We sell science kits under our own brand and have them made under contract. For next year's range we need a solar powered walking robot kit: a two-legged astronaut figure riding in a small boat-shaped craft, which a child builds at home.

1. Volume is 60,000 kits a year.
2. The only power source is our stock solar panel: 47 x 38 mm, 3.2 mm thick at the edge, 1.5 V and 130 mA (0.2 W) in full sun, with two spring terminals underneath. No battery.
3. It walks at 10 mm/s or more in full sun, and still walks at nine tenths of full sun.
4. It walks on hard, level floors, outdoors or behind a window, with its plastic warm from the sun, and must not topple.
5. The panel can be set by hand at least 25° either way from level and stays there.
6. One arm moves by hand, stays where it is put, and has a claw that grips and holds 2 g.
7. Standing still with the panel level and the claw forward, it is at most 150 mm high, 100 mm wide and 160 mm long.
8. Its mass is at most 120 g.
9. A child of eight or over builds it without tools, screws or liquid glue.
10. The child can see the drive at work.
11. It must pass EN 71-1 for that age, including sharp and projecting points.
12. The parts should cost us no more than 6 US dollars a kit, without panel, box and tooling.

The designer's answer:

**What a fifth of a watt can lift**

1. *Motor and torque budget.* I choose a 10 mm brushed motor rated 1.2 V, 14,000 rpm and 40 mA unloaded. With an assumed 3 ohm winding it gives (1.2 − 0.04 × 3) / 1,466 rad/s = 0.74 mN m per ampere. The panel leaves 90 mA for work, or 0.066 mN m.

2. *Ratio.* The gearing is 36/8 × 50/9 × 40/9 × 50/9 × 28/40 = 432:1. At an assumed 55 % efficiency the cranks get 0.066 × 432 × 0.55 = 15.7 mN m in full sun, and about 13.5 at nine tenths of it. On the panel's 1.5 V the loaded motor makes (1.5 − 0.13 × 3) / 0.00074 = 1,500 rad/s, or about 14,000 rpm, so the cranks turn at 14,000 / 432 = 32 rpm.

3. *Crank throw of 5.5 mm.* The motor must lift the body on the crank: 0.09 kg × 9.81 × 5.5 = 4.9 mN m at the planned 90 g. Friction in greased joints is estimated at 4.8, so 9.7 is needed. At the 120 g limit both grow, to 12.9. Full sun covers that, but 0.6 below the 13.5 at nine tenths is too close for estimated friction, so the mass must stay well under the limit. A 7 mm throw would need 14.6 at 120 g and stall at nine tenths of full sun. A turn carries the body 4 × 5.5 = 22 mm, so it walks at 12 mm/s. A worm drive at about 30 % overall would give 8.6 mN m, too little even in full sun.

**Standing on one foot**

4. *Bars that cross under the body.* A foot's inner edge is 34.5 mm from the centre line, so a plain foot lets the walker fall. A weight that shifts sideways needs a second mechanism. Soles widened to the centre line fail too: any lean of the hull toward its free side moves the centre of mass past their edge. So each foot carries two bars, whose last contact with the floor lies 20 mm beyond the centre line.

5. *Stepping over.* The cranks lift the free foot by 11 mm, and the bars are 4.4 mm high. Play and flexing take much of the difference: I estimate that 2.0 mm remains between passing bars, 1.0 with the loosest joints and 0.6 when these are also warm. A 4.5 mm throw would lift 2 mm less and use up even the first figure.

6. *Close leg joints.* The leg's eyes are 5.4 mm long and 5.15 mm in bore, on 5 mm crank pins. With the tolerances set for both, play is 0.065 to 0.215 mm. The split pins narrow inside toward their roots, which stiffens them. V-shaped ribs stiffen the leg against twist.

**Keeping two crankshafts in step**

7. *Both shafts are driven.* Each leg hangs on two parallel cranks 50 mm apart and so stays upright. The sides are half a turn apart and reach dead centre together, where legs alone could not carry the rear shaft over.

8. *Idlers.* At the waist's height, a wheel that met both 28-tooth crank gears directly would be 47 mm across and run into the head. A 40-tooth wheel with two 28-tooth idlers fits under the head.

9. *Timing.* Each crankshaft end has one flat, so gear and cranks go on one way only. A raised spoke on each crank gear is set to a pointer in the hull.

**A head that is the gearbox**

10. *Motor fore and aft.* Laid across the head, motor and shaft would take 19.4 of the 27.2 mm inside. Instead the motor sits in the backpack and drives a crown gear.

11. *Moulded gears.* The cost aim rules out a bought metal gearmotor. The gears are acetal, module 0.5. The four in the head turn on fixed 1.5 x 24 mm steel dowels with 0.1 mm of play. The heaviest tooth load in the head is at the red pinion: 15.7 / 0.7 / 12.5 = 1.8 N, or about 4 MPa over 3 mm of face with a form factor of 0.3.

12. *Acetal shafts.* The 3.5 mm crankshaft ends see under 4 MPa of torsion, taken on the 2.8 mm circle that fits inside the flat. The 3 mm hexagon at the waist sees about 4 MPa.

13. *Visible drive.* The gearbox halves are clear ABS, behind smoked windows and openings in the head. The waist gear shows behind the windscreen.

**Joints that stay where a child sets them**

14. *Panel.* It tilts 30° each way between stops. Two 3 x 1 mm O-rings are pinched into 0.75 mm gaps. They need to hold under 1 mN m (12 g at 8 mm) and should hold about 10. The hinge pin is as long as neck and lugs together, 26 mm, so no end projects.

15. *Arm.* Six grams at 40 mm and the 2 g load at 65.5 mm make 3.6 mN m. A 5 x 1 mm O-ring squeezed by 20 % should hold about 10.

16. *Claw.* Each jaw's cheeks are sprung onto coned pivots. The load needs 0.4 mN m; I estimate 3.

**Leads**

17. Two 0.8 mm leads come ready soldered to the motor. A knot in each lies under a slit in the backpack's bracket and takes any pull. They run up behind the head, with slack for the tilt, and plug into the panel's springs. Swapping them reverses the walk. Shade is the off switch.

**Making**

- At 60,000 a year, injection moulding suits all 49 moulded shapes. Printing them would cost too much machine time per kit.
- ABS (37 shapes) is for shells, legs and claw: it takes push fits and snaps. Walls are mostly 1.1 to 1.3 mm, with about 1° of draft.
- Acetal (12 shapes) is for gears, shafts and cranks, which rub.
- One mould shape serves all four cranks, another all four bars, and one each both waist supports, both crankshafts and both jaws.
- Gate stubs sit in wells or on free faces, so that no gear rubs on one.
- The panel pad is die cut from adhesive foam.
- The four leg eyes get their silicone grease before the legs are packed.
- Bought: panel, motor, dowels, O-rings, leads with their plugs and a sachet of silicone grease.

**Assembly and service**

1. Press the gear pins into the right gearbox half, the pinion onto the motor and the crank gears onto their shafts.
2. Add the waist, the greased gears and the neck; close the gearbox.
3. Fit backpack, motor and bracket, then head sides, windows, shoulders and helmet.
4. Press the idler pins into the left hull. Set both crankshafts to their pointers, add idlers and astronaut, check the marks and close the hull.
5. Plug on the covers, press on the greased cranks and snap on the greased legs.
6. Add arms, O-rings, cradle and hinge pin. Slide in the tray with its panel and connect the leads.

With the leads unplugged, the tray slides out forward for access to the panel.

**Check against the brief**

- Volume: met by the choice of process. Even four cranks a kit, 240,000 a year, take only 2,000 hours in one cavity at an assumed 30 s each.
- Panel: met; pocket 0.2 mm clear all round, no battery.
- Speed: 12 mm/s calculated; to be tested.
- Nine tenths of full sun: about three quarters is enough by calculation at 90 g; to be tested. With dry leg eyes 14.4 mN m would be needed at 90 g (at 103 g it would stall), or 94 % of full sun. The legs are therefore packed with their eyes already greased, and don't depend on the child for it. Greased, even 103 g needs only 9.7 × 103 / 90 = 11.1 mN m of the 13.5 there. A walk at nine tenths of full sun after storage, with no grease added to the eyes, must still show that enough stays there; the extra work adds to the cost.
- Behind a window: not shown. At 103 g it needs (40 + 90 × 11.1 / 15.7) / 130 = 80 % of full sun, about the most that clear double glazing passes, and coated panes pass less. The panes' loss must be worked out, and mass or friction cut if it is too great. How push fits hold when warm is to be tested.
- No toppling: to be tested. The 0.6 mm between warm, loose bars is the weakest point. If they touch, the throw must grow: 6 mm lifts 1 mm more and needs 11.6 mN m at 103 g.
- Panel tilt: met, 30° each way for the 25° asked; holding to be tested.
- Arm and 2 g claw: to be tested.
- Size: met. Height is 135 mm with both feet down and 140 on one foot (limit 150), width 89 (100), length 139 with the jaws shut (160).
- Mass: met. A piece-by-piece estimate reaches 103 g, over the planned 90 g but still within the limit of 120.
- No tools, screws or liquid glue: met in layout; a child's push on the steel pins is to be tested.
- Visible drive: met.
- EN 71-1: to be tested.
- Cost: not costed, so the 6 dollars a kit stay open until every moulded and bought part is priced. Moulded gears, shared shapes, one motor and no switch or controller serve it.

design.py (build123d, millimetres) builds the pieces and their assembly, and ends with product, the parts list, where each made piece names the folder of its shop programs. Its other words: bodies: what moves as one, the first standing still; joins: how the copies of a body hold; joints: a tree, each at 0 in the pose drawn; stops: copies that meet at the end of a range; loops: pins that close a linkage; couples: gears, screws, belts and cables; cables: drawn only; order: each copy with the way it comes from, and how far; show: about six seconds of the product at work; yearly: how many are made in a year; spec: the ratings, loads, sizes and flows of such a product; drives: what moves each axis; tools: tool points with their payload; balances: it walks, flies, swims or balances; tolerances: datums, sizes and fits that matter, by piece. Part 1 of 3:

FILE: design.py
"""Solar walker: an astronaut in a boat-shaped hull on two cranked legs, from a snap-together construction kit."""

import math

from build123d import *


# x is the robot's left, y its rear. Every moulding is drawn with its own z along the draw of its mould.
# Side pieces are drawn (rearward, up, outward), front pieces (left, up, forward).
# An outline is a list of corners (u, v, radius); a ball is (radius, centre, height of its crown).

# Moulding and fits
DRAFT = 1
FINE_DRAFT = 0.6  # posts, ribs and bores
WALL = 1.1
PEG, PEG_L, POST = 2.5, 3.2, 4.4  # socket, peg and the boss round them
SEAM_PEG, SEAM_POST = 1.8, 3.6  # those that join two half shells
CRUSH = 0.2  # a push fit is so tight over its knurl or ribs, whose crests yield and leave about 15 MPa in the boss
FLUTE, RIB, SLIP = 0.25, 0.4, 0.04  # depth of a knurl's flutes; half a rib's root, and the play between ribs
TIGHT = 0.02  # a bore that is pressed on a plain round shaft is so much under it
PINCH, SEAT_ANGLE = 0.2, 25  # a jaw's springy cheek rides so far up the coned seat of its pivot, and holds by friction
LEAD_IN, FUNNEL = 0.3, 0.5  # of a socket; of one that is entered blind
RAMP = 27  # of what is sprung over something
PLAY = 0.2  # running fits
BARB = 0.3
ENGRAVED = 0.3  # depth of dimples and grooves

# Skeleton
AXLE_Z = 41
WHEELBASE = 50
THROW = 5.5  # lifts the free foot's bars over the other's while the hull leans on one leg
HEAD_Z = 90
UPPER_LOBE = 15  # centre of the head's upper lobe over the lower one
TILT_AT = (4, 33)  # panel pivot from the head's centre
PANEL_TILT = 3  # nose down
TILT_RANGE = 30  # each way from level
ARM_RANGE = (-16, 97)  # raised from level, from the windscreen to the tray
JAW_OPEN, JAW_RANGE = (24, 28), 40  # upper and lower jaw

# Gearing: tooth counts
MODULE = 0.5
PRESSURE_ANGLE = 20
BACKLASH = 0.14  # off the wheel's teeth, so that its pinion keeps full tips
SHIFT = 0.3  # plus on pinions, minus on their wheels
MOTOR_TEETH = 8
CROWN_TEETH, CROWN_PINION = 36, 9
GREEN_TEETH, GREEN_PINION = 50, 9
RED_TEETH, RED_PINION = 40, 9
OUTPUT_TEETH = 38
WAIST_TEETH = 50
WHEEL_TEETH = 40
HULL_TEETH = 28
IDLER_ANGLE = 26.4  # over the crank line; puts both crank gears in step
PIN_D, PIN_L = 1.5, 24  # ISO 2338 dowel, fixed in the right gearbox half
PIN_PLAY, PIN_CRUSH = 0.1, 0.15  # in the gear that runs on it; over the ribs that hold it
PIN_TIP = 15.7  # where it ends in the left half
IDLER_PIN_D, IDLER_PIN_L = 2, 12  # ISO 2338 dowel, fixed in the left hull
PIN_BOSS_X = 13.6  # the face that the crown gear runs against on the left
FLOAT, CROWN_FLOAT = 0.1, 0.05  # at each end of a head gear; on the side to which its teeth push the crown gear
HEX_AF, CRANKSHAFT_AF = 3, 4  # the waist shaft, and the crankshafts' stiff middle
KEYED_D, KEYED_FLAT = 3.5, 1.05  # the crankshafts' ends have one flat, this far from the axis, so gear and cranks go on one way only
TIMING_TOOTH, TIMING_POINTER = 5, (8, 10)  # the marked tooth of a crank gear, from the left crank's throw; the hull's rib that it must face
CRANKSHAFT_L, WAIST_SHAFT_L = 53, 20
GEAR_FACE, GEAR_WEB, GEAR_RIM = 1.6, 1.1, 1.7  # the rim is measured from the pitch circle
GREEN_X, RED_X = 11.6, 9.5  # inner faces of the wheels
GREEN_FACE = 1.4  # leaves room for the stub of its gate under the left half's wall
CROWN_X, CROWN_RING = (2.9, 4.1), (8.6, 9.8)
CROWN_ROOM = 21.4  # what the stub of the gate on the crown gear's rim sweeps, with room to spare
CROWN_FLANKS = ((10, 26), (0.28, 0.36))  # pressure angle and half thickness at both ends of a crown tooth
OUTPUT_X = (-2.4, 0.6)
HULL_GEAR_X = (10, 13.4)
GEAR_HUB, KEYED_HUB, HUB_OVER = 4.2, 6.2, 1.5
GEAR_SLEEVE, PINION_OVER = 3.4, 0.4  # the hub within a pinion's roots; how far a pinion is wider than its wheel
PIN_GRIP = 5  # length of the ribs that hold a dowel
WELL_W, WELL_DEPTH, WELL_REACH = 1.4, 0.5, 3  # a notch in a gear's end keeps the stub of its pin gate under the face that bears
WAIST_GEAR_W = 7.6
WAIST_WINDOWS, OUTPUT_WINDOWS = (6, 5.8), (5, 4.2)  # number and diameter of the holes in these gears' webs
WHEEL_X, WHEEL_JOURNAL = (10, 13.9), 5.6  # the stub of its gate clears the coaming
WHEEL_CAP = 17.6  # the smooth face that stands inside the waist wheel's teeth

# Motor: M20 can
MOTOR_D, MOTOR_FLATS, MOTOR_L = 10, 8, 15
MOTOR_SHAFT, MOTOR_SHAFT_L = 1, 4.4
MOTOR_BOSS = (4, 0.6)
MOTOR_Y = 20.4
MOTOR_TAB, MOTOR_TAB_L = 2, 1.5
PINION_L, PINION_FLOOR = 3, 0.8  # the shaft bottoms in the pinion

# Cranks, from the hull's boss outward
JOURNAL_D, JOURNAL_L = 6, 9
HUB_D, CHEEK_D, WEB_Z = 8.3, 7.6, (2, 4.6)
CRANK_PIN_D, CRANK_PIN_BORE, CRANK_HEAD_L, CRANK_SLOT = 5, 3.3, 1.5, 1.3
CRANK_PIN_CORE = 6  # draft of the pin's bore: the prongs thicken to their roots, and hold the leg upright
PILOT_X, PILOT_L, COLLAR_D = 13.7, 3.6, 8.2  # inner end of the hull's bearings; the crankshaft's pilots in them, and its collar

# Legs, from the middle between their eyes
LEG_X = 35.5
EYE_D, EYE_W = 9.3, 4.2
EYE_HUB, EYE_HUB_L, EYE_PLAY = 7.4, 1.2, 0.15  # a long, close eye keeps the hull from rolling on one foot
EYE_BAND, CRANK_PIN_BAND, KEYED_BAND = (-0.045, 0.03), (-0.035, 0.04), (-0.035, 0.035)  # under and over the diameters of eye, crank pin and the crank's seat on its shaft
THIGH = [(-24.5, 3.7, 0), (-24.5, -3.7, 0), (-16, -5, 3), (-14.7, -18.3, 2.5), (-0.5, -26.7, 2.5), (10.5, -28, 3), (16, -23, 4), (17.3, -6, 3), (24.5, -3.7, 0), (24, 3.9, 0), (11, -2.5, 6), (-9, -2.5, 6)]
THIGH_BALL, THIGH_EDGE = (68, (1, -14), 8.8), 1.6
SCOOP, SCOOP_FLARE = (-7, -10.5, 8.5, 8, 7.4), 24
ANKLE = [(1.5, -22, 0), (-4.8, -35.2, 0), (6, -35.2, 0), (12.5, -22, 0)]
ANKLE_W, ANKLE_EDGE = 6.3, 3.2
LEG_DIMPLE = ((-10.8, -14.5), 5.5, 3)
THIGH_RIBS = [((0.3, -27), (-2, -11)), ((8, -28), (6, -9))]  # carry the ankle's walls up to the scoop
HORN_RIBS = [((-20, 1), (-15.5, -5.5), (-8, -3)), ((20, 1), (16.8, -6), (9.5, -3))]  # a V from each eye to the scoop keeps the horn from twisting
TENON_AT, TENON, ANKLE_FLOOR, ANKLE_WALL = 0.6, (8, 3.8, 3.8), 2.6, 2.4

# Feet and balance bars
FOOT_X, FOOT_W, FOOT_H = 38.5, 8, 5.8
FOOT_TOP = [(-30.6, 5, 0), (-29.4, 6.7, 0), (-24.5, 6.3, 0), (-22.5, 4.4, 0), (-19.5, 4.4, 0), (-17.5, FOOT_H, 0), (19.5, FOOT_H, 0), (21.5, 4.9, 0), (24.5, 4.9, 0), (25.2, 7.5, 0), (30.3, 7.3, 0), (31.8, 5, 0)]
FOOT_SOLE = (-28.5, 29.5)
FOOT_PARTING = 4
FOOT_ARCH = [(-6.5, -1, 0), (-3.5, 1.7, 0), (5, 1.7, 0), (7.5, -1, 0)]
FOOT_TREADS, TREAD_PITCH = (-10.5, 13.5), 2.6
FOOT_GROOVES, FOOT_GROOVE_W = (0.6, 6), 1.2  # down the inner side
TOE_RECESS = (5.2, -29.2, 3.4)  # width, back, roof
BARS_AT, BAR_Z = (-26.3, 21), 2.4
FOOT_BRACES = [(-24.5, -4.4, 3), (5.6, 19.2, 2)]  # zigzag ribs against twist: from, to, number
BAR_W = 4.2
BAR_KEY_AF, BAR_KEY_L = 2.8, 5.5
BAR = [(0, 0.8, 0), (11.5, 0.8, 0), (12.5, 1.6, 0), (41, 1.6, 0), (43.5, 0, 0), (45, 0, 0), (45.6, 0.8, 0), (49.2, 0.8, 0), (49.8, 0, 0), (54.5, 0, 0), (56.5, 1.5, 0), (56.5, 3, 0), (55, 4.3, 0), (43.5, 4.3, 0), (42.5, 4.1, 0), (12.5, 4.1, 0), (11.5, 4.4, 0), (4.5, 4.4, 0), (3.5, 4, 0), (0, 4, 0)]
BAR_FLUTE, BAR_POCKET = (14, 2.35, 40, 3.35, 0.4), (51.5, 1, 55, 3.2, 0.6)
BAR_RIBS, BAR_RIB_PITCH = (7.5, 46.8), 2.3

# Hull, from the middle of the crank line
HULL_BOW, HULL_BOW_WALL = -36.5, 2.2
HULL = [(HULL_BOW, 10.3, 0), (HULL_BOW, -9.2, 11), (35.5, -9.2, 10), (35.5, 17.5, 0), (-22, 17.5, 6)]
HULL_BILGE, HULL_SIDE, HULL_TUMBLE = 15, 21, 18
HULL_TAPERS = [(-22, 17), (25.5, -32)]  # where the side turns in to bow and stern, and by what angle
STERN = [(12, 8, 0), (36.5, 8, 2), (36.5, 20.8, 3), (12, 21.4, 2)]  # rear face
COAMING = [(-10.5, 16.3, 0), (13, 16.3, 0), (13, 22.3, 0), (-3, 22.3, 20), (-10.5, 23.5, 0.8)]
COAMING_X = (14.6, 18)
COCKPIT = [(-33.6, -1), (-33.2, 10.5), (-22, 10.5), (-14.5, COAMING_X[0]), (15, COAMING_X[0]), (15.4, -1)]  # in plan
COCKPIT_FROM = 9
BOSS_D, BOSS_END = 13.6, 29.3
BOSS_KEEL = [(-3.8, -4, 0), (-2.6, -7.6, 1), (2.6, -7.6, 1), (3.8, -4, 0)]
STERN_HATCH, STERN_HATCH_X = (17.5, 19.6, 25.5, 24), 8  # an opening in the stern's deck; it runs out at the side
STERN_EYE, STERN_EYE_D, STERN_EYE_X = (31.5, 15.8), 9, 23
HULL_VENTS, VENT_PITCH, HULL_CREASE = (15.5, 1), 1.9, (5, -1)
HULL_POSTS = [(-12, -6.7), (12, -6.7), (32.9, 8.8)]
SEAT_POST = (21, 14)  # carries the waist support
FAIRING_PEGS = [((-26, 10.3), 21.5), ((4, 20.1), COAMING_X[1])]  # place and height of each seat
GRILLE_PEGS = [(1, 9), SEAT_POST]
BOW_PEG, CHIN_PEG, SCREEN_PEG = (13.8, 6), (8, 2.5), (6.5, 7.8)

# Fairings and grilles
FAIRING_BALL = (105, (-5, 20), 29.3)
FAIRING = [(-47, 13, 4), (-38.3, -3.5, 2.5), (-30, -3.8, 0), (-22, 1.8, 0), (-8, 1.8, 1.5), (-9.8, 12, 3), (10, 18.7, 30), (23.5, 26, 6), (21.5, 35, 10), (17.5, 42.8, 1), (15.7, 42.5, 1), (10, 33, 16)]
SKIN, RIM_DEPTH = 1.3, 2.9
FAIRING_DIMPLE = ((-35.3, 12.6), 8.5, 3.6, 16)
ARCH_LIP = 1.7  # the sunk border of the arch
GRILLE = [(-7.8, 2, 0.5), (15.5, 9, 20), (26.8, 12.3, 3), (26.8, 24, 6), (22.6, 32.5, 0), (10, 25, 0), (-11, 15, 0)]
GRILLE_SINK, GRILLE_FRAME, GRILLE_RAIL = 0.4, 0.9, ((-8, 4.8), (27, 15.6))
SLATS, SLAT_PITCH, SLATS_AT, SLAT_LEAN = 20, 2, (9, 16), 6

# Bow rim, chin cover and windscreen
BOW_R, BOW_LEAN, BOW_WALL = 32, 48, 1.8
BOW_CREASE = (5.8, 47)  # up, forward
BOW_SLOPES = ((6, -4.5), (-13, -6.5))  # of the upper and the lower face
BOW = [(0, 7.4, 30), (-18.3, 13.6, 0.8), (-18.3, -2.6, 0.5), (18.3, -2.6, 0.5), (18.3, 13.6, 0.8)]
CHIN_OPENING = [(-10.8, 5.4, 2.5), (-13, -2.6, 0), (13, -2.6, 0), (10.8, 5.4, 2.5)]
BOW_RECESS = (13.8, -4, 20, 8.2, 1)  # each side of the chin cover
CHIN_BACK, CHIN_BOWL_AT = 41, -1.5
CHIN_BOWL = (8.8, 9, 8)  # half width, depth, bulge
SCREEN_BALL = (55, (0, 16), 37)
SCREEN = [(4.4, 28, 3.6), (2.4, 48.6, 2.5), (13.2, 46.5, 7), (18.4, 19.5, 7), (9, 13.4, 14)]
SCREEN_FOOT, SCREEN_FOOT_T = [(11, 5.6, 2), (11, 12.4, 2), (7, 12.4, 0), (7, 15, 1)], 2.5
SCREEN_GUSSET = [(11.4, 36.6), (11.4, 35.5), (13.4, 33.8), (17, 33.8), (26, 35.2), (26, 36.6)]  # behind the root

# Waist supports, from the waist shaft
SUPPORT_R, SUPPORT_X = 12.6, (4.4, 9.6)
SUPPORT_ARM, SUPPORT_EAR = 2.5, 2.4  # radii round the pegs
SUPPORT_WINDOWS = (6, 7.3, 5.2)  # number, radius of their circle, diameter
SUPPORT_POST = (8.4, 13)  # where the two supports are pegged together
NECK_POST = (7, -13.9)  # in the head, carries the waist support

# Gearbox, from the centre of the head's lower lobe
GEARBOX_R, GEARBOX_X, GEARBOX_EDGE = (18.3, 13.7), 14.7, 1.8
GREEN_AT = (0, 12.1)
RED_FROM_CROWN = 14.2  # the red wheel clears the crown gear's hub
EARS, EAR_X = [(-17.2, 8), (13.3, 22), (17.6, -10.8)], 4.5  # carry the seam's pegs outside the gears' room
PIN_BOSS, THRUST_POST = 3.7, 2.4  # under each gear; beside the pin, where a neighbour's wheel leaves no room for a boss
WAIST_SLOT = (-10.8, -26, 12.3, -10)
MOTOR_PAD, MOTOR_PAD_X = (12, -9, 22.4, 9), 12.1
NECK_SEAT, NECK_SEAT_W = (26.2, 29.6), 6.6  # from and to what height; front to rear
SIDE_PEG = (7, 6.5)  # toward the shoulder, and each side of that line
HELMET_PEG, HELMET_SEAT = (7.3, -7), 17.6

# Head
HEAD_R = (20.2, 15.2)  # lower and upper lobe
SEAM = (11.7, 12.3)  # the helmet ends, the head side begins
HEAD_SIDE_X, HEAD_SIDE_EDGE = (18.1, 16.1), 3.7  # lower and upper lobe
UPPER_WINDOW_R = 11.2
WINDOW_R, WINDOW_BALL = 17, (60, (0, 0), 21.6)
DISC = ((-2.8, 0), 12, (-11, -8), 6.5)
UNDER_DISC = 14  # a hole in window and head side that the shoulder disc covers
SHOULDER_AT, SHOULDER_R = (-13, -3.8), 5.2
SHOULDER_SLEEVE = 6.6  # carries the link's socket through the window
MOTIF, MOTIF_LINE = [((0, 2), 5.2), ((3.2, -3.5), 4), ((5, 4.5), 1.9)], (0.6, 0.25)
HELMET_CROWN = 0.8
HELMET_ENDS = (2, 12.5)  # forward of the centre: above and below
LAMP_AT, LAMP, LAMP_GROOVE = 23.5, (11, 4.6), 1
FACE_AT = (6.6, 20.2)  # up, forward
FACE_R, FACE_RIM, FACE_BULGE = 11.4, 0.7, 2.2
FACE_SPIGOT, FACE_SPIGOT_L = 20, 1.6
BEZEL_R, BEZEL_Z = (12.6, 14.1), (0.6, -7)  # at its front and its back
EYE_AT, EYE_RING, PUPIL, EYE_SEAT, EYE_T = (4.1, 1.6), 6.8, 2.8, 1.4, 1.9
EYE_PEG = (3.6, 1.05)

# Backpack
TANK_AT, TANK_R, TANK_RIB = (10.4, -1.2), 5.9, (1.2, 0.4)
MOTOR_TUBE, PACK_END, PACK_PEG_X = 12.6, 35, 9
BRACKET_Y, BRACKET_EDGE = (24, 39.6), 2.2  # rear face
BRACKET_WINDOW = [(6.3, -1, 0), (5.9, 4.2, 1.5), (3.8, 5.7, 1.5), (3.3, 9.6, 2)]
BRACKET_GROOVE, BRACKET_GROOVE_FROM = (11.4, 4.4, 12.6, 8), 3  # along each upper edge
TUBE_SLOT, LEAD_SLIT = 9, 1.1  # a knot in each lead lies under its slit

# Arms
HAND_AT = (-23, -2.3)
LINK_X, LINK_R, LINK_EDGE = (22.8, 26), (4.8, 4.2), 1.6
LINK_DIMPLE = (5.4, 2.8, 2.5)
KEY_AF, LINK_AF, KEY_L, WRIST_AF, WRIST_KEY_L = 3, 4, 4.6, 4, 3.6  # hexagon pegs
HAND_X, HAND_D, HAND_CUP = 17.8, 9.4, 6.8
HAND_PIN, HAND_HEAD_L, HAND_SLOT, HAND_BARB_W = 3.4, 1.2, 1.2, 1.8  # prongs 5.1 long: 0.3 of barb strains them 2%
ARM_RING, LINK_COLLAR, RING_SEAT = (5, 1), (5.2, 1.7), 6.8  # O-ring 5 x 1, squeezed 20% between the link's collar and its seat in the right hand
GRIP_TURN, GRIP_SPREAD = 10, 42
GRIP_KNOB = (6.9, 5, 2.6)  # from the hand's axis; length, width
ARM_X, ARM_DROP, KEY_DROP = 19.5, 7.7, 4.3
BEAM = (5, 17.7)  # from the hand's axis along the arm, as all that follows
BEAM_D, BEAM_COLLAR = 8.8, 10
BEAM_RIB, TONGUE, TONGUE_PAD = (5.4, 6.7), (4.4, 28), 3.5  # width and height; width and end
TONGUE_BUTTON = (5.2, 5.7, 7.4)  # diameter; its underside and its top, over the beam's axis
WRIST_D = (8.6, 9.4)
FLANGE, FLANGE_D = (34.6, 36.2), 15.6
JAW_PIVOT, JAW_PIN, JAW_PIN_L, WRIST_RIB = (44, 3), 2, 0.8, 1.4
PALM, PALM_D = (46.2, 47.5), 12.4
BUTTONS = [(8.6, 0.9), (6.4, 2.2)]  # diameter, and height over the palm
CLAW_ROLL = -8

# Jaws, from their pivot
JAW_W, JAW_EDGE, JAW_TOOTH = 12.4, 2.2, 0.6
JAW_BACK = [(32.5, -4, 0), (30, 4.9, 6.5), (-4.8, 2.9, 0), (-4.8, -4, 0)]
JAW_FORK = 8.8
JAW_RAMP = (3, 1)  # width and length of the groove that leads each cheek over its pivot
JAW_TABS = [(15, 19), (27, 34)]
JAW_RIBS, JAW_RIB_TURN = (14, 21.5), 28
JAW_SLITS, JAW_SLIT = 4.2, (25.5, 1.2)  # apart; start, width

# Panel, tray and cradle, from the tilt axis
NECK_W, NECK_WEB, NECK_WING, NECK_FOOT = 21.4, (12, 2.2), 4, 1.2
NECK_BARREL, LUG_R, LUG_RAMP = 3.6, 2.7, 0.7
HINGE_PIN_L = 26  # ISO 2338 dowel, pressed through the neck until it is flush with both lugs
RING, RING_GAP = (3, 1), 0.75  # an O-ring 3 x 1 on each end of the neck is pinched by the lug
CRADLE_WINDOW = (-8.5, 5.5, 8.5, 23.5, 2)  # for the leads
CRADLE_Z, CRADLE_SPINE, CRADLE_RAIL = (2.8, 4.1), 11.5, 3.4
TRAY_Y, TRAY_SIZE, TRAY_H = 4, (42.6, 52.8), 5.4
TRAY_CORNER, TRAY_EDGES = 4.5, (2.8, 1.4)
TRAY_WINDOWS = [(6.5, -21.5, 17.5, 3, 2), (6.5, 5.5, 17.5, 21.5, 2), (-9, 11, 9, 21.5, 0)]
PANEL_SIZE, PANEL_DOME, PANEL_CORNER = (38, 47, 3.2), 0.9, 1.6
CELL_LINES, CELL_PITCH = 12, 2.6
PAD, PAD_CORNER, PAD_Y = (12, 30, 1), 3, -6
HOOKS_Y, REAR_HOOKS_X, HOOK_W, HOOK_T = (-6.8, 7.8), 7.3, 3.4, 1.5
HOOK_TIP = [(1.4, 2.1, 1.8), (-3.2, 1.9, 0.5), (-3.2, 0.8, 0), (-2.2, 0.8, 0), (-1.9, 0, 0)]  # from the tray's upper edge
LOOP_Z, LOOP_SLOT = (0.6, 8), 1.3
DETENT_AT, DETENT = (13.5, 6), (3.4, 2, 0.45)  # across, along, high; it catches a window's rear edge
TERMINAL_AT, TERMINAL_D, TERMINAL_BORE, TERMINAL_L = (4.2, 18), 2.8, 2, 2.1
LEAD_D, LEAD_SLEEVE, LEAD_PIN = 0.8, (2.6, 3.5), 2.1

BOTTOM = (Align.CENTER, Align.CENTER, Align.MIN)
FLIP = (180, 0, 0)


def polar(r, angle, about=(0, 0)):
    return (about[0] + r * math.cos(math.radians(angle)), about[1] + r * math.sin(math.radians(angle)))


def bearing(a, b):
    return math.degrees(math.atan2(b[1] - a[1], b[0] - a[0]))


def meet(a, ra, b, rb, side):
    """The point ra from a and rb from b, left (1) or right (-1) of the line from a to b."""
    d = math.dist(a, b)
    return polar(ra, bearing(a, b) + side * math.degrees(math.acos((ra**2 + d**2 - rb**2) / (2 * ra * d))), a)


def slope(length, angle=DRAFT):
    return length * math.tan(math.radians(angle))


def centres(a, b):
    return MODULE * (a + b) / 2


def both(place):
    return [(-place[0], place[1]), place]


def symmetric(half):
    return half + [(-u, v, radius) for u, v, radius in reversed(half)]


def oblong(u0, v0, u1, v1, radius=0):
    return [(u0, v0, radius), (u1, v0, radius), (u1, v1, radius), (u0, v1, radius)]


def height(form, at):
    """How high a ball stands over a place."""
    radius, centre, crown = form
    return crown - radius + math.sqrt(radius**2 - math.dist(centre, at) ** 2)


# Gear centres follow from the tooth counts
AXLES = both((WHEELBASE / 2, 0))
IDLERS = both(polar(centres(HULL_TEETH, HULL_TEETH), 180 - IDLER_ANGLE, AXLES[1]))
WAIST_V = meet(IDLERS[0], centres(WHEEL_TEETH, HULL_TEETH), IDLERS[1], centres(WHEEL_TEETH, HULL_TEETH), 1)[1]
WAIST_AT = (0, AXLE_Z + WAIST_V - HEAD_Z)
CROWN_AT = (GREEN_AT[0] + math.sqrt(centres(CROWN_PINION, GREEN_TEETH) ** 2 - GREEN_AT[1] ** 2), 0)
RED_AT = meet(GREEN_AT, centres(GREEN_PINION, RED_TEETH), CROWN_AT, RED_FROM_CROWN, -1)
OUTPUT_AT = meet(RED_AT, centres(RED_PINION, OUTPUT_TEETH), WAIST_AT, centres(OUTPUT_TEETH, WAIST_TEETH), 1)
HEAD_PINS = [CROWN_AT, GREEN_AT, RED_AT, OUTPUT_AT]
# Along their pins, in that order: where each gear begins and ends. The red gear's pin ends under the green wheel.
GEAR_SPANS = [(CROWN_X[0], PIN_BOSS_X - CROWN_FLOAT), (CROWN_X[0], GREEN_X + GREEN_FACE), (OUTPUT_X[0] - PINION_OVER, RED_X + GEAR_FACE), (OUTPUT_X[0] - PINION_OVER, RED_X - 3 * PLAY)]
CROWN_SPAN, GREEN_SPAN, RED_SPAN, OUTPUT_SPAN = GEAR_SPANS
PIN_FLOORS = [(RED_SPAN[1] if at == RED_AT else PIN_TIP) - PIN_L for at in HEAD_PINS]
TIMING_TURN = TIMING_TOOTH * 360 / HULL_TEETH

CRANK_X = BOSS_END + PLAY
CRANK_PIN_L = EYE_HUB_L + EYE_W + 2 * PLAY
LINK_L, LINK_TURN = math.dist(SHOULDER_AT, HAND_AT), bearing(SHOULDER_AT, HAND_AT)
LINK_W = LINK_X[1] - LINK_X[0]
HAND_W, GRIP_T = LINK_X[0] - HAND_X - PLAY / 2, LINK_COLLAR[1]
LUG_W = (HINGE_PIN_L - NECK_W) / 2
SHOULDER_TURN = bearing((0, 0), SHOULDER_AT)
WINDOW_PEGS = [(SIDE_PEG[0], way * SIDE_PEG[1]) for way in (1, -1)]  # the window is drawn with the shoulder on its +x
SIDE_PEGS = [polar(math.hypot(*at), SHOULDER_TURN + bearing((0, 0), at)) for at in WINDOW_PEGS]
PACK_Y = MOTOR_PAD[2]
FACE_BALL = ((FACE_R**2 + FACE_BULGE**2) / (2 * FACE_BULGE), (0, 0), FACE_BULGE + FACE_RIM)
FACE_PLACE = Pos(0, *FACE_AT)
CAP_BALL = (*WINDOW_BALL[:2], WINDOW_BALL[2] + WALL)
CHEEK = JAW_W / 2 - WALL - PLAY  # half the wrist's width between a jaw's sides
JAW_RIM = WRIST_RIB / 2 - JAW_PIVOT[1]
TRAY_SIDE, TRAY_REAR = (TRAY_SIZE[0] + PLAY) / 2, TRAY_Y + TRAY_SIZE[1] / 2
TRAY_TOP, TRAY_FLOOR = CRADLE_Z[1] + TRAY_H, TRAY_H - PANEL_SIZE[2] - PAD[2]


# Sketches and features that many pieces share


def outline(corners, inset=0.0):
    """A polygon with rounded corners, moved inward by inset."""
    area = sum(a[0] * b[1] - b[0] * a[1] for a, b in zip(corners, corners[1:] + corners[:1]))
    corners = corners if area > 0 else corners[::-1]
    points, radii = [], []
    for before, here, after in zip(corners[-1:] + corners, corners, corners[1:] + corners[:1]):
        turn = (bearing(here, after) - bearing(before, here) + 180) % 360 - 180
        points.append(polar(inset / math.cos(math.radians(turn / 2)), bearing(before, here) + turn / 2 + 90, here))
        radii.append(max(here[2] - math.copysign(1, turn) * inset, 0) if here[2] else 0)
    with BuildSketch() as sketch:
        Polygon(*points, align=None)
        for point, radius in zip(points, radii):
            if radius > 0.15:
                fillet(sketch.vertices().sort_by_distance(point)[0], radius)
    return sketch.sketch


def belt(a, ra, b, rb):
    """Two circles and their common tangents."""
    along, spread = bearing(a, b), math.degrees(math.acos((ra - rb) / math.dist(a, b)))
    with BuildSketch() as sketch:
        with BuildLine():
            ThreePointArc(polar(ra, along + spread, a), polar(ra, along + 180, a), polar(ra, along - spread, a))
            Line(polar(ra, along - spread, a), polar(rb, along - spread, b))
            ThreePointArc(polar(rb, along - spread, b), polar(rb, along, b), polar(rb, along + spread, b))
            Line(polar(rb, along + spread, b), polar(ra, along + spread, a))
        make_face()
    return sketch.sketch


def disc(diameter, at=(0, 0)):
    with BuildSketch() as sketch:
        with Locations(at):
            Circle(diameter / 2)
    return sketch.sketch


def drawn(sketch, start, end, taper=DRAFT, edge=0.0):
    """The sketch extruded from one height to another, narrowing by the draft, its far edge rounded."""
    with BuildPart() as body:
        extrude(sketch, abs(end - start), dir=(0, 0, 1))
        if taper:
            draft([face for face in body.faces() if abs(face.normal_at().Z) < 0.5], Plane.XY, taper)
        if edge:
            fillet(body.faces().sort_by(Axis.Z)[-1].edges(), edge)
        if end < start:
            mirror(about=Plane.XY, mode=Mode.REPLACE)
    return body.part.moved(Pos(0, 0, start))


def brace(a, b, root, crest):
    """A straight rib from a to b that is a wall thick at its crest."""
    half = WALL / 2 + slope(abs(root - crest), FINE_DRAFT) - 0.03
    return drawn(outline(oblong(0, -half, math.dist(a, b), half)), root, crest, FINE_DRAFT).moved(Location(a, bearing(a, b)))


def turned(profile):
    """A body of revolution about z through points (radius, z), which may have a corner radius."""
    with BuildPart() as body:
        with BuildSketch(Plane.XZ):
            add(outline([(*point, 0)[:3] for point in profile]))
        revolve()
    return body.part


def ball(form, sink=0.0):
    """The sphere of that form, lowered by sink."""
    radius, centre, crown = form
    with BuildPart() as body:
        with Locations((*centre, crown - sink - radius)):
            Sphere(radius, rotation=(0, 90, 0))
    return body.part


def dimple(form, at, length, width, turn=0):
    """What an oval dimple takes out of a ball's face."""
    with BuildPart() as hollow:
        with BuildSketch():
            with Locations(at):
                SlotOverall(length, width, rotation=turn)
        extrude(amount=form[2] + 1)
        add(ball(form, ENGRAVED), mode=Mode.SUBTRACT)
    return hollow.part


def crush_ribs(across, count, length, crush=CRUSH, turn=0):
    """Sharp ribs from z = 0 down that yield as a fit goes home: over that size on a peg, under it (crush < 0) in a hole."""
    with BuildPart() as ribs:
        with BuildSketch():
            with PolarLocations((across + crush) / 2 - math.copysign(RIB, crush), count, turn):
                RegularPolygon(RIB, 4)
        extrude(amount=-length)
    return ribs.part


def stud(diameter, length):
    """A plain pin with a lead-in that points down from z = 0."""
    r = diameter / 2
    return turned([(0, -length), (r - LEAD_IN, -length), (r, LEAD_IN - length), (r, 0), (0, 0)])


def peg(diameter=PEG, length=PEG_L, post=0.0, crests=6, crush=CRUSH):
    """A straight-knurled peg with a lead-in that points down from z = 0, under a post of that length."""
    radii = ((diameter + crush) / 2, diameter / 2 - FLUTE)
    with BuildPart() as body:
        with BuildSketch():
            Polygon(*[polar(radii[k % 2], k * 180 / crests) for k in range(2 * crests)], align=None)
        extrude(amount=-length)
        add(turned([(0, -length), (radii[1] - 0.05, -length), (radii[1] + 0.95, 1 - length), (radii[1] + 0.95, 0), (0, 0)]), mode=Mode.INTERSECT)
        if post:
            add(drawn(disc(diameter + 1.2), 0, post, -DRAFT))
    return body.part


def coned_pivot(diameter, length, facing):
    """A pivot along z for an eye whose cheek is drawn at z = 0: its cone spreads the cheek, and so takes up wear and scatter. Its end is bevelled on the side that the cheek comes from."""
    r, eye, rise = diameter / 2, (diameter + PLAY) / 2, slope(1, SEAT_ANGLE)
    with BuildPart() as pivot:
        add(turned([(0, -2 * PLAY), (eye + rise * (PINCH + 2 * PLAY), -2 * PLAY), (r, PINCH + (eye - r) / rise), (r, length), (0, length)]))
        split(bisect_by=Plane((*polar(PLAY / 2, facing), length), z_dir=(*polar(slope(1, RAMP), facing), 1)), keep=Keep.BOTTOM)
    return pivot.part


def socket(diameter=PEG, depth=PEG_L + 0.3, lead_in=LEAD_IN):
    """A hole with a lead-in, from z = 0 down."""
    r = diameter / 2
    return turned([(0, -depth), (r, -depth), (r, -lead_in), (r + lead_in, 0), (r + lead_in, LEAD_IN), (0, LEAD_IN)])


def pin_socket(diameter, depth, grip=PIN_GRIP):
    """A drafted hole from z = 0 down, at whose deep end three straight crush ribs grip a steel pin."""
    with BuildPart() as hole:
        add(bearing_bore(diameter + SLIP, depth))
        with Locations((0, 0, grip - depth)):
            add(crush_ribs(diameter, 3, grip, -PIN_CRUSH), mode=Mode.SUBTRACT)
    return hole.part


def tight_socket(diameter, depth, crush=CRUSH):
    """A hole from z = 0 down that is tight all round; three crush ribs take up the moulding's scatter."""
    with BuildPart() as hole:
        add(socket(diameter - TIGHT, depth))
        with Locations((0, 0, -2 * LEAD_IN)):
            add(crush_ribs(diameter, 3, depth, -crush), mode=Mode.SUBTRACT)
    return hole.part


def bearing_bore(diameter, length):
    """A drafted hole with a lead-in, from z = 0 down to where it has that diameter."""
    r, mouth = diameter / 2, diameter / 2 + slope(length, FINE_DRAFT)
    return turned([(0, -length), (r, -length), (mouth, -LEAD_IN), (mouth + LEAD_IN, 0), (0, 0)])


def hex_peg(flats, length=PEG_L):
    """A hexagon peg that points down from z = 0."""
    with BuildPart() as body:
        with BuildSketch():
            RegularPolygon(flats / 2, 6, major_radius=False)
        extrude(amount=-length)
        chamfer(body.edges().group_by(Axis.Z)[0], LEAD_IN)
    return body.part


def hex_socket(flats, depth):
    """A hexagon hole with a lead-in and three crush ribs, from z = 0 down."""
    with BuildPart() as body:
        with BuildSketch():
            RegularPolygon((flats + SLIP) / 2, 6, major_radius=False)
        extrude(amount=-depth)
        add(crush_ribs(flats, 3, depth, -CRUSH, 30), mode=Mode.SUBTRACT)
        add(turned([(0, -0.7), (flats / 2 - 0.2, -0.7), (flats / 2 + 0.5, 0), (0, 0)]))
    return body.part


def keyed_section(grow=0.0, flat_grow=0.0):
    """A crankshaft's end, with its flat toward +y."""
    with BuildSketch() as section:
        Circle(KEYED_D / 2 + grow)
        split(bisect_by=Plane.XZ.offset(-KEYED_FLAT - flat_grow))
    return section.sketch


def keyed_socket(depth):
    """A tight hole for a crankshaft's end, with a lead-in and a crush rib on its flat, from z = 0 up."""
    with BuildPart() as hole:
        extrude(keyed_section(-TIGHT / 2, SLIP / 2), depth)
        with Locations((0, 0, depth)):
            add(crush_ribs(2 * KEYED_FLAT, 1, depth, -CRUSH, 90), mode=Mode.SUBTRACT)
        add(drawn(keyed_section(LEAD_IN, LEAD_IN), 0, FUNNEL, 45))
    return hole.part


def split_pin(diameter, bore, length, head, slot, taper=0.0, width=None):
    """A pin on z = 0, slit to its root. Each barb is the pin's own round moved outward, so the head folds to a circle that passes the bore; width narrows the barbs."""
    r, reach = diameter / 2, bore / 2 + BARB
    with BuildPart() as barbs:
        with BuildSketch(Plane.XY.offset(length)):
            with GridLocations(0, 2 * (reach - r), 1, 2):
                Circle(r)
            if width:
                Rectangle(width, 2 * diameter, mode=Mode.INTERSECT)
        extrude(amount=head)
    with BuildPart() as pin:
        add(turned([(0, 0), (r + slope(length, taper), 0), (r, length), (r, length + head), (0, length + head)]))
        add(barbs.part)
        add(turned([(0, 0), (reach + 0.1, 0), (reach + 0.1, length + 0.1), (r - 0.1, length + head), (0, length + head)]), mode=Mode.INTERSECT)
        with BuildSketch(Plane.YZ):
            add(belt((0, slot / 2 - 0.05), slot / 2 - 0.05, (0, length + head + 1), slot / 2 + 0.05))
        extrude(amount=diameter, both=True, mode=Mode.SUBTRACT)
    return pin.part


def teeth(count, shift=0.0):
    """An involute gear's outline, with a tooth on +x."""
    pitch, alpha = MODULE * count / 2, math.radians(PRESSURE_ANGLE)
    base, root, tip = pitch * math.cos(alpha), pitch + MODULE * (shift - 1.3), pitch + MODULE * (shift + 0.95)

    def half(r):
        roll = math.acos(min(base / r, 1))
        thickness = MODULE * (math.pi / 2 + 2 * shift * math.tan(alpha)) - BACKLASH * (1 - shift / SHIFT) / 2
        return math.degrees(thickness / (2 * pitch) + math.tan(alpha) - alpha - math.tan(roll) + roll)

    foot = max(base, root)
    radii = (root, (foot + tip) / 2, tip) if foot - root < 0.1 else (root, foot + 0.3 * (tip - foot), tip)
    with BuildSketch() as sketch:
        with BuildLine():
            for k in range(count):
                angle = k * 360 / count
                for side in (-1, 1):
                    ThreePointArc(*[polar(r, angle + side * half(r)) for r in radii])
                Line(polar(tip, angle - half(tip)), polar(tip, angle + half(tip)))
                Line(polar(root, angle + half(root)), polar(root, angle + 360 / count - half(root)))
        make_face()
    return sketch.sketch


def mirrored(left):
    with BuildPart() as right:
        add(left)
        mirror(about=Plane.YZ, mode=Mode.REPLACE)
    return right.part


# Cranks, legs, feet and balance bars


def make_crank():
    hub, journal, pin, seat = HUB_D / 2, JOURNAL_D / 2, (THROW, 0), CRANKSHAFT_L / 2 - CRANK_X
    floor = WEB_Z[1] - 2 * LEAD_IN
    with BuildPart() as crank:
        add(turned([(0, -JOURNAL_L), (journal - 0.4, -JOURNAL_L), (journal - 0.1, LEAD_IN - JOURNAL_L), (journal, 0), (hub - 0.1, 0), (hub - 0.05, WEB_Z[0]), (0, WEB_Z[0])]))
        add(drawn(belt((0, 0), hub, pin, CHEEK_D / 2), *WEB_Z, edge=0.4))
        with Locations((*pin, WEB_Z[1])):
            add(split_pin(CRANK_PIN_D, CRANK_PIN_D + EYE_PLAY, CRANK_PIN_L, CRANK_HEAD_L, CRANK_SLOT, FINE_DRAFT))
        add(drawn(disc(CRANK_PIN_BORE + 0.1, pin), WEB_Z[1] + CRANK_PIN_L + CRANK_HEAD_L, floor, CRANK_PIN_CORE), mode=Mode.SUBTRACT)
        add(drawn(disc(2.8, (THROW + 0.8, 0)), WEB_Z[0], floor - 0.9), mode=Mode.SUBTRACT)
        add(drawn(disc(3.8, (-0.8, 0)), WEB_Z[1], WEB_Z[1] - 0.7, 20), mode=Mode.SUBTRACT)
        with Locations((0, 0, -JOURNAL_L)):
            add(keyed_socket(JOURNAL_L + seat), mode=Mode.SUBTRACT)
        add(drawn(disc(2 * KEYED_FLAT + 0.3, (0, -0.3)), seat, WEB_Z[0]), mode=Mode.SUBTRACT)
    return crank.part


def leg_body(inset=0.0):
    """Thigh and ankle; with an inset, the room inside them."""
    with BuildPart() as ankle:
        add(drawn(outline(ANKLE, inset and ANKLE_WALL), 0, ANKLE_W - inset))
        fillet([edge for edge in ankle.faces().sort_by(Axis.Z)[-1].edges() if abs(edge.tangent_at().Y) > 0.5], ANKLE_EDGE - inset)
    with BuildPart() as body:
        add(drawn(outline(THIGH, inset), 0, THIGH_BALL[2] + 1, 2))
        add(ball(THIGH_BALL, inset * 1.1), mode=Mode.INTERSECT)
        if not inset:
            fillet([edge for edge in body.faces().filter_by(GeomType.SPHERE).edges() if abs(edge.center().X) < WHEELBASE / 2 - 2], THIGH_EDGE)
        add(ankle.part)
    return body.part


def leg_scoop(grow=0.0):
    """The U between the horns of the leg, which flares outward from its web."""
    with BuildPart() as scoop:
        for z in (WALL, THIGH_BALL[2] + 3):
            with BuildSketch(Plane.XY.offset(z - 1.5 * grow)):
                add(outline(oblong(*SCOOP), -0.45 * grow - slope(z - WALL, SCOOP_FLARE)))
        loft(ruled=True)
    return scoop.part


def tenon():
    """The ankle's tenon, from z = 0 down, with crush ribs on all four faces."""
    width, thickness, length = TENON
    with BuildPart() as body:
        with BuildSketch():
            Rectangle(width - SLIP, thickness - SLIP)
        extrude(amount=-length)
        chamfer(body.edges().group_by(Axis.Z)[0], LEAD_IN)
        add(crush_ribs(width, 2, length - LEAD_IN))
        with GridLocations(width / 2, 0, 2, 1):
            add(crush_ribs(thickness, 2, length - LEAD_IN, turn=90))
    return body.part


def make_left_leg():
    with BuildPart() as room:
        add(leg_body(WALL))
        add(leg_scoop(WALL), mode=Mode.SUBTRACT)
        for eye in AXLES:
            add(drawn(disc(EYE_D + 3, eye), THIGH_BALL[2], 0), mode=Mode.SUBTRACT)
        for ends in THIGH_RIBS:
            add(brace(*ends, THIGH_BALL[2], LEAD_IN), mode=Mode.SUBTRACT)
        for eye, corner, scoop in HORN_RIBS:
            for ends in ((eye, corner), (corner, scoop)):
                add(brace(*ends, THIGH_BALL[2], LEAD_IN), mode=Mode.SUBTRACT)
        split(bisect_by=Plane((0, FOOT_H - AXLE_Z + ANKLE_FLOOR, 0), z_dir=(0, 1, -slope(1))))
    with BuildPart() as leg:
        add(leg_body())
        for eye in AXLES:
            add(drawn(disc(EYE_D, eye), 0, EYE_W, edge=0.5))
            add(drawn(disc(EYE_HUB, eye), 0, -EYE_HUB_L))
            add(drawn(disc(EYE_D - 1.6, eye), THIGH_BALL[2], EYE_W), mode=Mode.SUBTRACT)
        add(leg_scoop(), mode=Mode.SUBTRACT)
        add(room.part, mode=Mode.SUBTRACT)
        add(dimple(THIGH_BALL, *LEG_DIMPLE), mode=Mode.SUBTRACT)
        with Locations(*[(*eye, -EYE_HUB_L) for eye in AXLES]):
            add(bearing_bore(CRANK_PIN_D + EYE_PLAY, EYE_HUB_L + EYE_W), rotation=FLIP, mode=Mode.SUBTRACT)
        with Locations((TENON_AT, FOOT_H - AXLE_Z + 0.1, FOOT_X - LEG_X)):
            add(tenon(), rotation=(-90, 0, 0))
    return leg.part


def make_right_leg():
    return mirrored(make_left_leg())


def foot_room():
    """The hollow under the foot, less its braces and the blocks round its sockets."""
    heel, half, block = FOOT_SOLE[1] - WALL, FOOT_W / 2 - WALL - 0.1, TENON[0] / 2 + WALL + 0.2
    with BuildPart() as room:
        with BuildSketch(Plane.YZ):
            add(outline([*FOOT_TOP, (FOOT_TOP[-1][0], -3, 0), (FOOT_TOP[0][0], -3, 0)], WALL))
        extrude(amount=FOOT_W, both=True)
        add(drawn(outline(oblong(-half, BARS_AT[0] + POST / 2, half, heel, 0.8)), 0, 2 * FOOT_H), mode=Mode.INTERSECT)
        add(drawn(outline(oblong(-FOOT_W, BARS_AT[1] - POST / 2, FOOT_W, BARS_AT[1] + POST / 2)), FOOT_H, 0), mode=Mode.SUBTRACT)
        add(drawn(outline(oblong(-FOOT_W, TENON_AT - block, FOOT_W, TENON_AT + block)), FOOT_H, 0), mode=Mode.SUBTRACT)
        for start, end, count in FOOT_BRACES:
            ends = [((half + 0.3) * (-1) ** k, start + k * (end - start) / count) for k in range(count + 1)]
            for a, b in zip(ends, ends[1:]):
                add(brace(a, b, FOOT_H, LEAD_IN), mode=Mode.SUBTRACT)
    return room.part


def bar_sockets():
    with BuildPart() as sockets:
        with Locations(*[Location((-FOOT_W / 2, y, BAR_Z), (0, -90, 0)) * Rot(0, 0, 30) for y in BARS_AT]):
            add(hex_socket(BAR_KEY_AF, BAR_KEY_L + 0.8))
    return sockets.part


def make_left_foot():
    toe, heel = FOOT_TOP[0][0], FOOT_TOP[-1][0]
    plan = outline(oblong(-FOOT_W / 2, toe, FOOT_W / 2, heel, 1.2))
    width, back, roof = TOE_RECESS
    with BuildPart() as sides:
        add(drawn(plan, FOOT_PARTING, -1))
        add(drawn(plan, FOOT_PARTING, FOOT_PARTING + 4, 9))
    with BuildPart() as foot:
        with BuildSketch(Plane.YZ):
            add(outline([*FOOT_TOP, (heel + 0.2, FOOT_PARTING, 0), (FOOT_SOLE[1], 0, 0), (FOOT_SOLE[0], 0, 0), (toe - 0.2, FOOT_PARTING, 0)]))
            add(outline(FOOT_ARCH), mode=Mode.SUBTRACT)
        extrude(amount=FOOT_W, both=True)
        add(sides.part, mode=Mode.INTERSECT)
        add(foot_room(), mode=Mode.SUBTRACT)
        add(drawn(outline(oblong(-width / 2, toe - 1, width / 2, back)), 0, roof), mode=Mode.SUBTRACT)
        with BuildSketch(Plane.XY.offset(FOOT_H)):
            with Locations(*[(FOOT_W / 3, y) for y in FOOT_TREADS]):
                with GridLocations(0, TREAD_PITCH, 1, 3):
                    SlotOverall(FOOT_W * 0.7, 1.1)
        extrude(amount=-ENGRAVED, mode=Mode.SUBTRACT)
        for y in FOOT_GROOVES:
            add(drawn(outline(oblong(-FOOT_W, y - FOOT_GROOVE_W / 2, ENGRAVED - FOOT_W / 2, y + FOOT_GROOVE_W / 2)), 0, FOOT_H), mode=Mode.SUBTRACT)
        with BuildSketch():
            with Locations((0, TENON_AT)):
                Rectangle(TENON[1], TENON[0])
        extrude(amount=FOOT_H, mode=Mode.SUBTRACT)
        add(bar_sockets(), mode=Mode.SUBTRACT)
    return foot.part


def make_right_foot():
    return mirrored(make_left_foot())


def make_balance_bar():
    with BuildPart() as bar:
        for way in (1, -1):
            add(drawn(outline(BAR), 0, way * BAR_W / 2, 6))
        with BuildSketch(Plane.XY.offset(BAR_W / 2), Plane.XY.offset(ENGRAVED - BAR_W / 2)):
            add(outline(oblong(*BAR_FLUTE)))
            add(outline(oblong(*BAR_POCKET)))
            with Locations(*[(x, BAR_Z + 0.2) for x in BAR_RIBS]):
                with GridLocations(BAR_RIB_PITCH, 0, 3, 1):
                    SlotOverall(2.5, 1.1, rotation=72)
        extrude(amount=-ENGRAVED, mode=Mode.SUBTRACT)
        with Locations((LEAD_IN, BAR_Z)):
            add(hex_peg(BAR_KEY_AF, BAR_KEY_L + LEAD_IN), rotation=(0, 90, 0))
    return bar.part


# Hull and its covers


def hull_body(inset=0.0):
    """The left half of the hull; with an inset, the room inside it."""
    bilge = HULL_BILGE - inset / 6
    with BuildPart() as body:
        add(drawn(outline(HULL, inset), 0, bilge))
        add(drawn(outline(HULL, inset + slope(bilge)), bilge, HULL_SIDE - inset, HULL_TUMBLE))
        add(drawn(outline(STERN, inset), 0, COAMING_X[1] - inset))
        for turn, angle in HULL_TAPERS:
            split(bisect_by=Plane((turn, 0, HULL_SIDE - inset / math.cos(math.radians(angle))), z_dir=(-slope(1, angle), 0, 1)), keep=Keep.BOTTOM)
    return body.part


def cockpit():
    """The opening in the deck in which the astronaut sits."""
    with BuildPart() as opening:
        with BuildSketch(Plane.XZ.offset(-COCKPIT_FROM)):
            Polygon(*COCKPIT, align=None)
        extrude(amount=-2 * HULL_SIDE)
    return opening.part


def stern_hatch():
    return drawn(outline(oblong(*STERN_HATCH)), HULL_SIDE, STERN_HATCH_X)

def bow_face(x):
    """How far forward the hull's front wall stands at x."""
    return -HULL_BOW - slope(x)


def hull_room():
    """The inside of the hull, less its posts, bosses and timing pointers."""
    with BuildPart() as room:
        add(hull_body(WALL))
        split(bisect_by=Plane((HULL_BOW + HULL_BOW_WALL, 0, 0), z_dir=(1, 0, -slope(1))))
        for at in HULL_POSTS:
            add(drawn(disc(SEAM_POST + 0.4, at), HULL_SIDE, 0, FINE_DRAFT), mode=Mode.SUBTRACT)
        for at in (FAIRING_PEGS[0][0], GRILLE_PEGS[0]):
            add(drawn(disc(POST + 0.2, at), HULL_SIDE, HULL_SIDE - PEG_L), mode=Mode.SUBTRACT)
        for at in AXLES:
            add(drawn(disc(JOURNAL_D + 3.5, at), HULL_SIDE, PILOT_X), mode=Mode.SUBTRACT)
            add(brace(*[polar(r, TIMING_TURN, at) for r in TIMING_POINTER], HULL_SIDE, HULL_GEAR_X[0] + 3 * PLAY), mode=Mode.SUBTRACT)
    return room.part


def hull_half():
    boss, journal, eye = BOSS_D / 2, (JOURNAL_D + PLAY) / 2, STERN_EYE_D / 2
    with BuildPart() as hull:
        add(hull_body())
        add(drawn(outline(COAMING), *COAMING_X))
        with Locations(*AXLES):
            add(turned([(0, HULL_BILGE), (boss, HULL_BILGE), (boss - 0.2, BOSS_END - 2.2), (boss - 1.2, BOSS_END - 1.4), (boss - 1.3, BOSS_END, 0.6), (0, BOSS_END)]))
            add(drawn(outline(BOSS_KEEL), HULL_BILGE + 1, BOSS_END - 1.8, edge=0.6))
        with Locations(AXLES[1]):
            add(drawn(outline(BOSS_KEEL, LEAD_IN), HULL_BILGE + 1, BOSS_END - 1.8, edge=0.6), rotation=(0, 0, 180))
        with Locations(STERN_EYE):
            add(turned([(eye - WALL - 0.3, PIN_BOSS_X), (eye, PIN_BOSS_X), (eye - 0.15, STERN_EYE_X, 0.5), (eye - WALL, STERN_EYE_X)]))
        add(drawn(disc(POST + 0.2, FAIRING_PEGS[0][0]), COAMING_X[1], FAIRING_PEGS[0][1]))
        add(hull_room(), mode=Mode.SUBTRACT)
        add(cockpit(), mode=Mode.SUBTRACT)
        add(stern_hatch(), mode=Mode.SUBTRACT)
        for at in both(SEAT_POST):
            add(drawn(disc(POST + 0.2, at), HULL_SIDE - WALL, SUPPORT_X[1], FINE_DRAFT))
        with Locations(*AXLES):
            add(turned([(0, PILOT_X), (journal + 0.16 + LEAD_IN, PILOT_X), (journal + 0.16, PILOT_X + LEAD_IN), (journal, BOSS_END - LEAD_IN), (journal + LEAD_IN, BOSS_END), (0, BOSS_END)]), mode=Mode.SUBTRACT)
            add(turned([(journal + 1.1, PILOT_X), (boss - 1.1, PILOT_X), (boss - 1.3, BOSS_END - 4), (journal + 1.25, BOSS_END - 4)]), mode=Mode.SUBTRACT)
        with BuildSketch(Plane.XY.offset(HULL_SIDE)):
            with Locations(HULL_VENTS):
                with GridLocations(VENT_PITCH, 0, 3, 1):
                    Rectangle(1, 3.6)
            with Locations(HULL_CREASE):
                Rectangle(1, 9, rotation=-12)
        extrude(amount=-ENGRAVED, mode=Mode.SUBTRACT)
        with Locations(*[(*at, SUPPORT_X[1]) for at in both(SEAT_POST)]):
            add(socket(), rotation=FLIP, mode=Mode.SUBTRACT)
        with Locations(*[(*at, z) for at, z in FAIRING_PEGS], *[(*at, HULL_SIDE) for at in GRILLE_PEGS]):
            add(socket(depth=PEG_L + 0.8), mode=Mode.SUBTRACT)
        with Locations(*[(-bow_face(x), v, x) for x, v in (BOW_PEG, CHIN_PEG, SCREEN_PEG)]):
            add(socket(), rotation=(0, -90, 0), mode=Mode.SUBTRACT)
    return hull.part


def make_left_hull():
    with BuildPart() as hull:
        add(hull_half())
        with Locations(*HULL_POSTS):
            add(peg(SEAM_PEG))
        for at in IDLERS:
            add(drawn(disc(POST + 0.4, at), HULL_SIDE - WALL, PIN_BOSS_X))
        with Locations(*[(*at, PIN_BOSS_X) for at in IDLERS]):
            add(pin_socket(IDLER_PIN_D, HULL_SIDE - WALL - PIN_BOSS_X), rotation=FLIP, mode=Mode.SUBTRACT)
    return hull.part


def make_right_hull():
    with BuildPart() as hull:
        add(hull_half())
        with Locations(*HULL_POSTS):
            add(socket(SEAM_PEG), rotation=FLIP, mode=Mode.SUBTRACT)
        mirror(about=Plane.YZ, mode=Mode.REPLACE)
    return hull.part


def fairing_outline(inset=0.0):
    """The swept band, with an arch over the front bearing boss."""
    with BuildSketch() as sketch:
        add(outline(FAIRING, inset))
        with Locations(AXLES[0]):
            Circle(BOSS_D / 2 + PLAY + inset, mode=Mode.SUBTRACT)
    return sketch.sketch


def rimmed_shell(face, inner_face, form, edge):
    """A patch of a ball with a rounded edge and a rim turned inward."""
    with BuildPart() as room:
        extrude(inner_face, form[2] + 1)
        add(ball(form, SKIN), mode=Mode.INTERSECT)
    with BuildPart() as shell:
        extrude(face, form[2] + 1)
        add(ball(form), mode=Mode.INTERSECT)
        fillet(shell.faces().filter_by(GeomType.SPHERE).edges(), edge)
        add(ball(form, RIM_DEPTH), mode=Mode.SUBTRACT)
        add(room.part, mode=Mode.SUBTRACT)
    return shell.part


def make_left_fairing():
    with BuildPart() as lip:
        extrude(disc(BOSS_D + 2 * (PLAY + ARCH_LIP), AXLES[0]), FAIRING_BALL[2] + 1)
        add(ball(FAIRING_BALL, ENGRAVED), mode=Mode.SUBTRACT)
    with BuildPart() as fairing:
        add(rimmed_shell(fairing_outline(), fairing_outline(WALL), FAIRING_BALL, 0.7))
        add(dimple(FAIRING_BALL, *FAIRING_DIMPLE), mode=Mode.SUBTRACT)
        add(lip.part, mode=Mode.SUBTRACT)
        for at, z in FAIRING_PEGS:
            with Locations((*at, z)):
                add(peg(post=height(FAIRING_BALL, at) - SKIN / 2 - z))
    return fairing.part


def make_right_fairing():
    return mirrored(make_left_fairing())


def make_left_grille():
    with BuildPart() as slats:
        with BuildSketch():
            with Locations(SLATS_AT):
                with GridLocations(SLAT_PITCH, 0, SLATS, 1):
                    Rectangle(SLAT_PITCH / 2 + 0.1, SLATS * SLAT_PITCH, rotation=-SLAT_LEAN)
            add(outline(GRILLE, GRILLE_FRAME), mode=Mode.INTERSECT)
            add(outline(FAIRING, -PLAY - GRILLE_FRAME), mode=Mode.SUBTRACT)
            add(belt(GRILLE_RAIL[0], GRILLE_FRAME / 2, GRILLE_RAIL[1], GRILLE_FRAME / 2), mode=Mode.SUBTRACT)
        extrude(amount=FAIRING_BALL[2])
        add(ball(FAIRING_BALL, GRILLE_SINK + ENGRAVED), mode=Mode.SUBTRACT)
    with BuildPart() as grille:
        with BuildSketch():
            add(outline(GRILLE))
            add(outline(FAIRING, -PLAY), mode=Mode.SUBTRACT)
        extrude(amount=FAIRING_BALL[2])
        add(ball(FAIRING_BALL, GRILLE_SINK), mode=Mode.INTERSECT)
        add(ball(FAIRING_BALL, GRILLE_SINK + SKIN), mode=Mode.SUBTRACT)
        add(slats.part, mode=Mode.SUBTRACT)
        for at in GRILLE_PEGS:
            with Locations((*at, HULL_SIDE)):
                add(peg(post=height(FAIRING_BALL, at) - SKIN - HULL_SIDE + 0.1))
    return grille.part


def make_right_grille():
    return mirrored(make_left_grille())


def bow_body(sink=0.0):
    """Two cones about a leaning axis that meet in the bow's crease, set back by sink."""
    up, forward = BOW_CREASE[0], BOW_CREASE[1] - sink
    top, bottom = [(up + 2 * rise, forward + 2 * run, 0) for rise, run in BOW_SLOPES]
    centre = polar(BOW_R, BOW_LEAN - 90, (up, forward))
    axis = Axis((0, *centre), (0, *polar(1, BOW_LEAN)))
    with BuildSketch(Plane.YZ) as section:
        add(outline([(*polar(2, BOW_LEAN, centre), 0), top, (up, forward, 2), bottom, (*polar(-BOW_R, BOW_LEAN, centre), 0)]))
    with BuildPart() as body:
        revolve(section.sketch.rotate(axis, -80), axis, 160)
    return body.part


def bow_posts(at, sink):
    """Two posts from the back of the bow's skin to their sockets in the hull."""
    with BuildPart() as posts:
        with Locations(*[(*place, bow_face(at[0])) for place in both(at)]):
            add(peg(post=BOW_CREASE[1] + HULL_BOW + 1))
        add(bow_body(sink), mode=Mode.INTERSECT)
    return posts.part


def make_bow_rim():
    with BuildPart() as recesses:
        with BuildSketch():
            add(outline(oblong(*BOW_RECESS)))
            mirror(about=Plane.YZ)
        extrude(amount=BOW_CREASE[1] + 1)
        add(bow_body(2 * ENGRAVED), mode=Mode.SUBTRACT)
    with BuildPart() as rim:
        with BuildSketch():
            add(outline(BOW))
            add(outline(CHIN_OPENING), mode=Mode.SUBTRACT)
        extrude(amount=BOW_CREASE[1] + 1)
        add(bow_body(), mode=Mode.INTERSECT)
        add(bow_body(BOW_WALL), mode=Mode.SUBTRACT)
        add(recesses.part, mode=Mode.SUBTRACT)
        add(bow_posts(BOW_PEG, BOW_WALL / 2))
    return rim.part


def chin_bowl(inset=0.0):
    with BuildPart() as bowl:
        Sphere(1, rotation=(0, 90, 0))
        scale(by=tuple(half - inset for half in CHIN_BOWL))
    return bowl.part.moved(Pos(0, CHIN_BOWL_AT, CHIN_BACK - LEAD_IN))


def make_chin_cover():
    """A visor in the bow's opening, and the bowl that hangs from it."""
    with BuildPart() as behind:
        add(drawn(outline(BOW), 0, BOW_CREASE[1], 0))
        add(bow_body(SKIN), mode=Mode.INTERSECT)
    with BuildPart() as bowl:
        add(chin_bowl())
        split(bisect_by=Plane.XY.offset(CHIN_BACK))
        split(bisect_by=Plane.XZ.offset(0.5 - CHIN_OPENING[0][1]))
    with BuildPart() as chin:
        add(drawn(outline(CHIN_OPENING, PLAY / 2), 0, BOW_CREASE[1] + 1, 0))
        add(bow_body(-0.2), mode=Mode.INTERSECT)
        add(bowl.part)
        add(behind.part, mode=Mode.SUBTRACT)
        add(chin_bowl(WALL), mode=Mode.SUBTRACT)
        add(bow_posts(CHIN_PEG, SKIN / 2))
    return chin.part


def make_windscreen():
    back, tongue = bow_face(0), SCREEN_FOOT[-1][0]
    with BuildPart() as gusset:
        with BuildSketch(Plane.YZ):
            Polygon(*SCREEN_GUSSET, align=None)
        extrude(amount=tongue, both=True)
        add(ball(SCREEN_BALL, LEAD_IN), mode=Mode.INTERSECT)
    with BuildPart() as screen:
        add(rimmed_shell(outline(symmetric(SCREEN)), outline(symmetric(SCREEN), SKIN), SCREEN_BALL, 1))
        add(drawn(outline(symmetric(SCREEN_FOOT)), back, back + SCREEN_FOOT_T, 3))
        add(gusset.part)
        add(drawn(outline(oblong(-tongue, SCREEN_GUSSET[0][0], tongue, SCREEN[-1][1] + SKIN)), back, back - 1, 0))
        with Locations(*[(*at, back) for at in both(SCREEN_PEG)]):
            add(peg())
    return screen.part


# The astronaut: waist, gearbox, helmet and backpack

SUPPORT_SEATS = both((SEAT_POST[0], SEAT_POST[1] - WAIST_V))
SUPPORT_EARS = both((NECK_POST[0], NECK_POST[1] - WAIST_AT[1]))


def support_body(inset=0.0):
    """A drum with two ears for the gearbox and two arms for the hull; with an inset, the room inside it."""
    inner, outer = SUPPORT_X
    with BuildSketch() as pear:
        for at in SUPPORT_EARS:
            add(belt((0, 0), SUPPORT_R - inset, at, SUPPORT_EAR - inset))
    with BuildPart() as body:
        add(drawn(pear.sketch, inner, outer - inset, edge=0 if inset else 0.8))
        for at in SUPPORT_SEATS:
            add(drawn(belt(at, SUPPORT_ARM - inset, (at[0] / 3, at[1]), SUPPORT_ARM + 0.3 - inset), inner, outer - inset))
    return body.part


def support_windows():
    count, radius, diameter = SUPPORT_WINDOWS
    with BuildPart() as windows:
        with BuildSketch(Plane.XY.offset(SUPPORT_X[0])):
            with PolarLocations(radius, count):
                Circle(diameter / 2)
        extrude(amount=SUPPORT_X[1] - SUPPORT_X[0])
    return windows.part
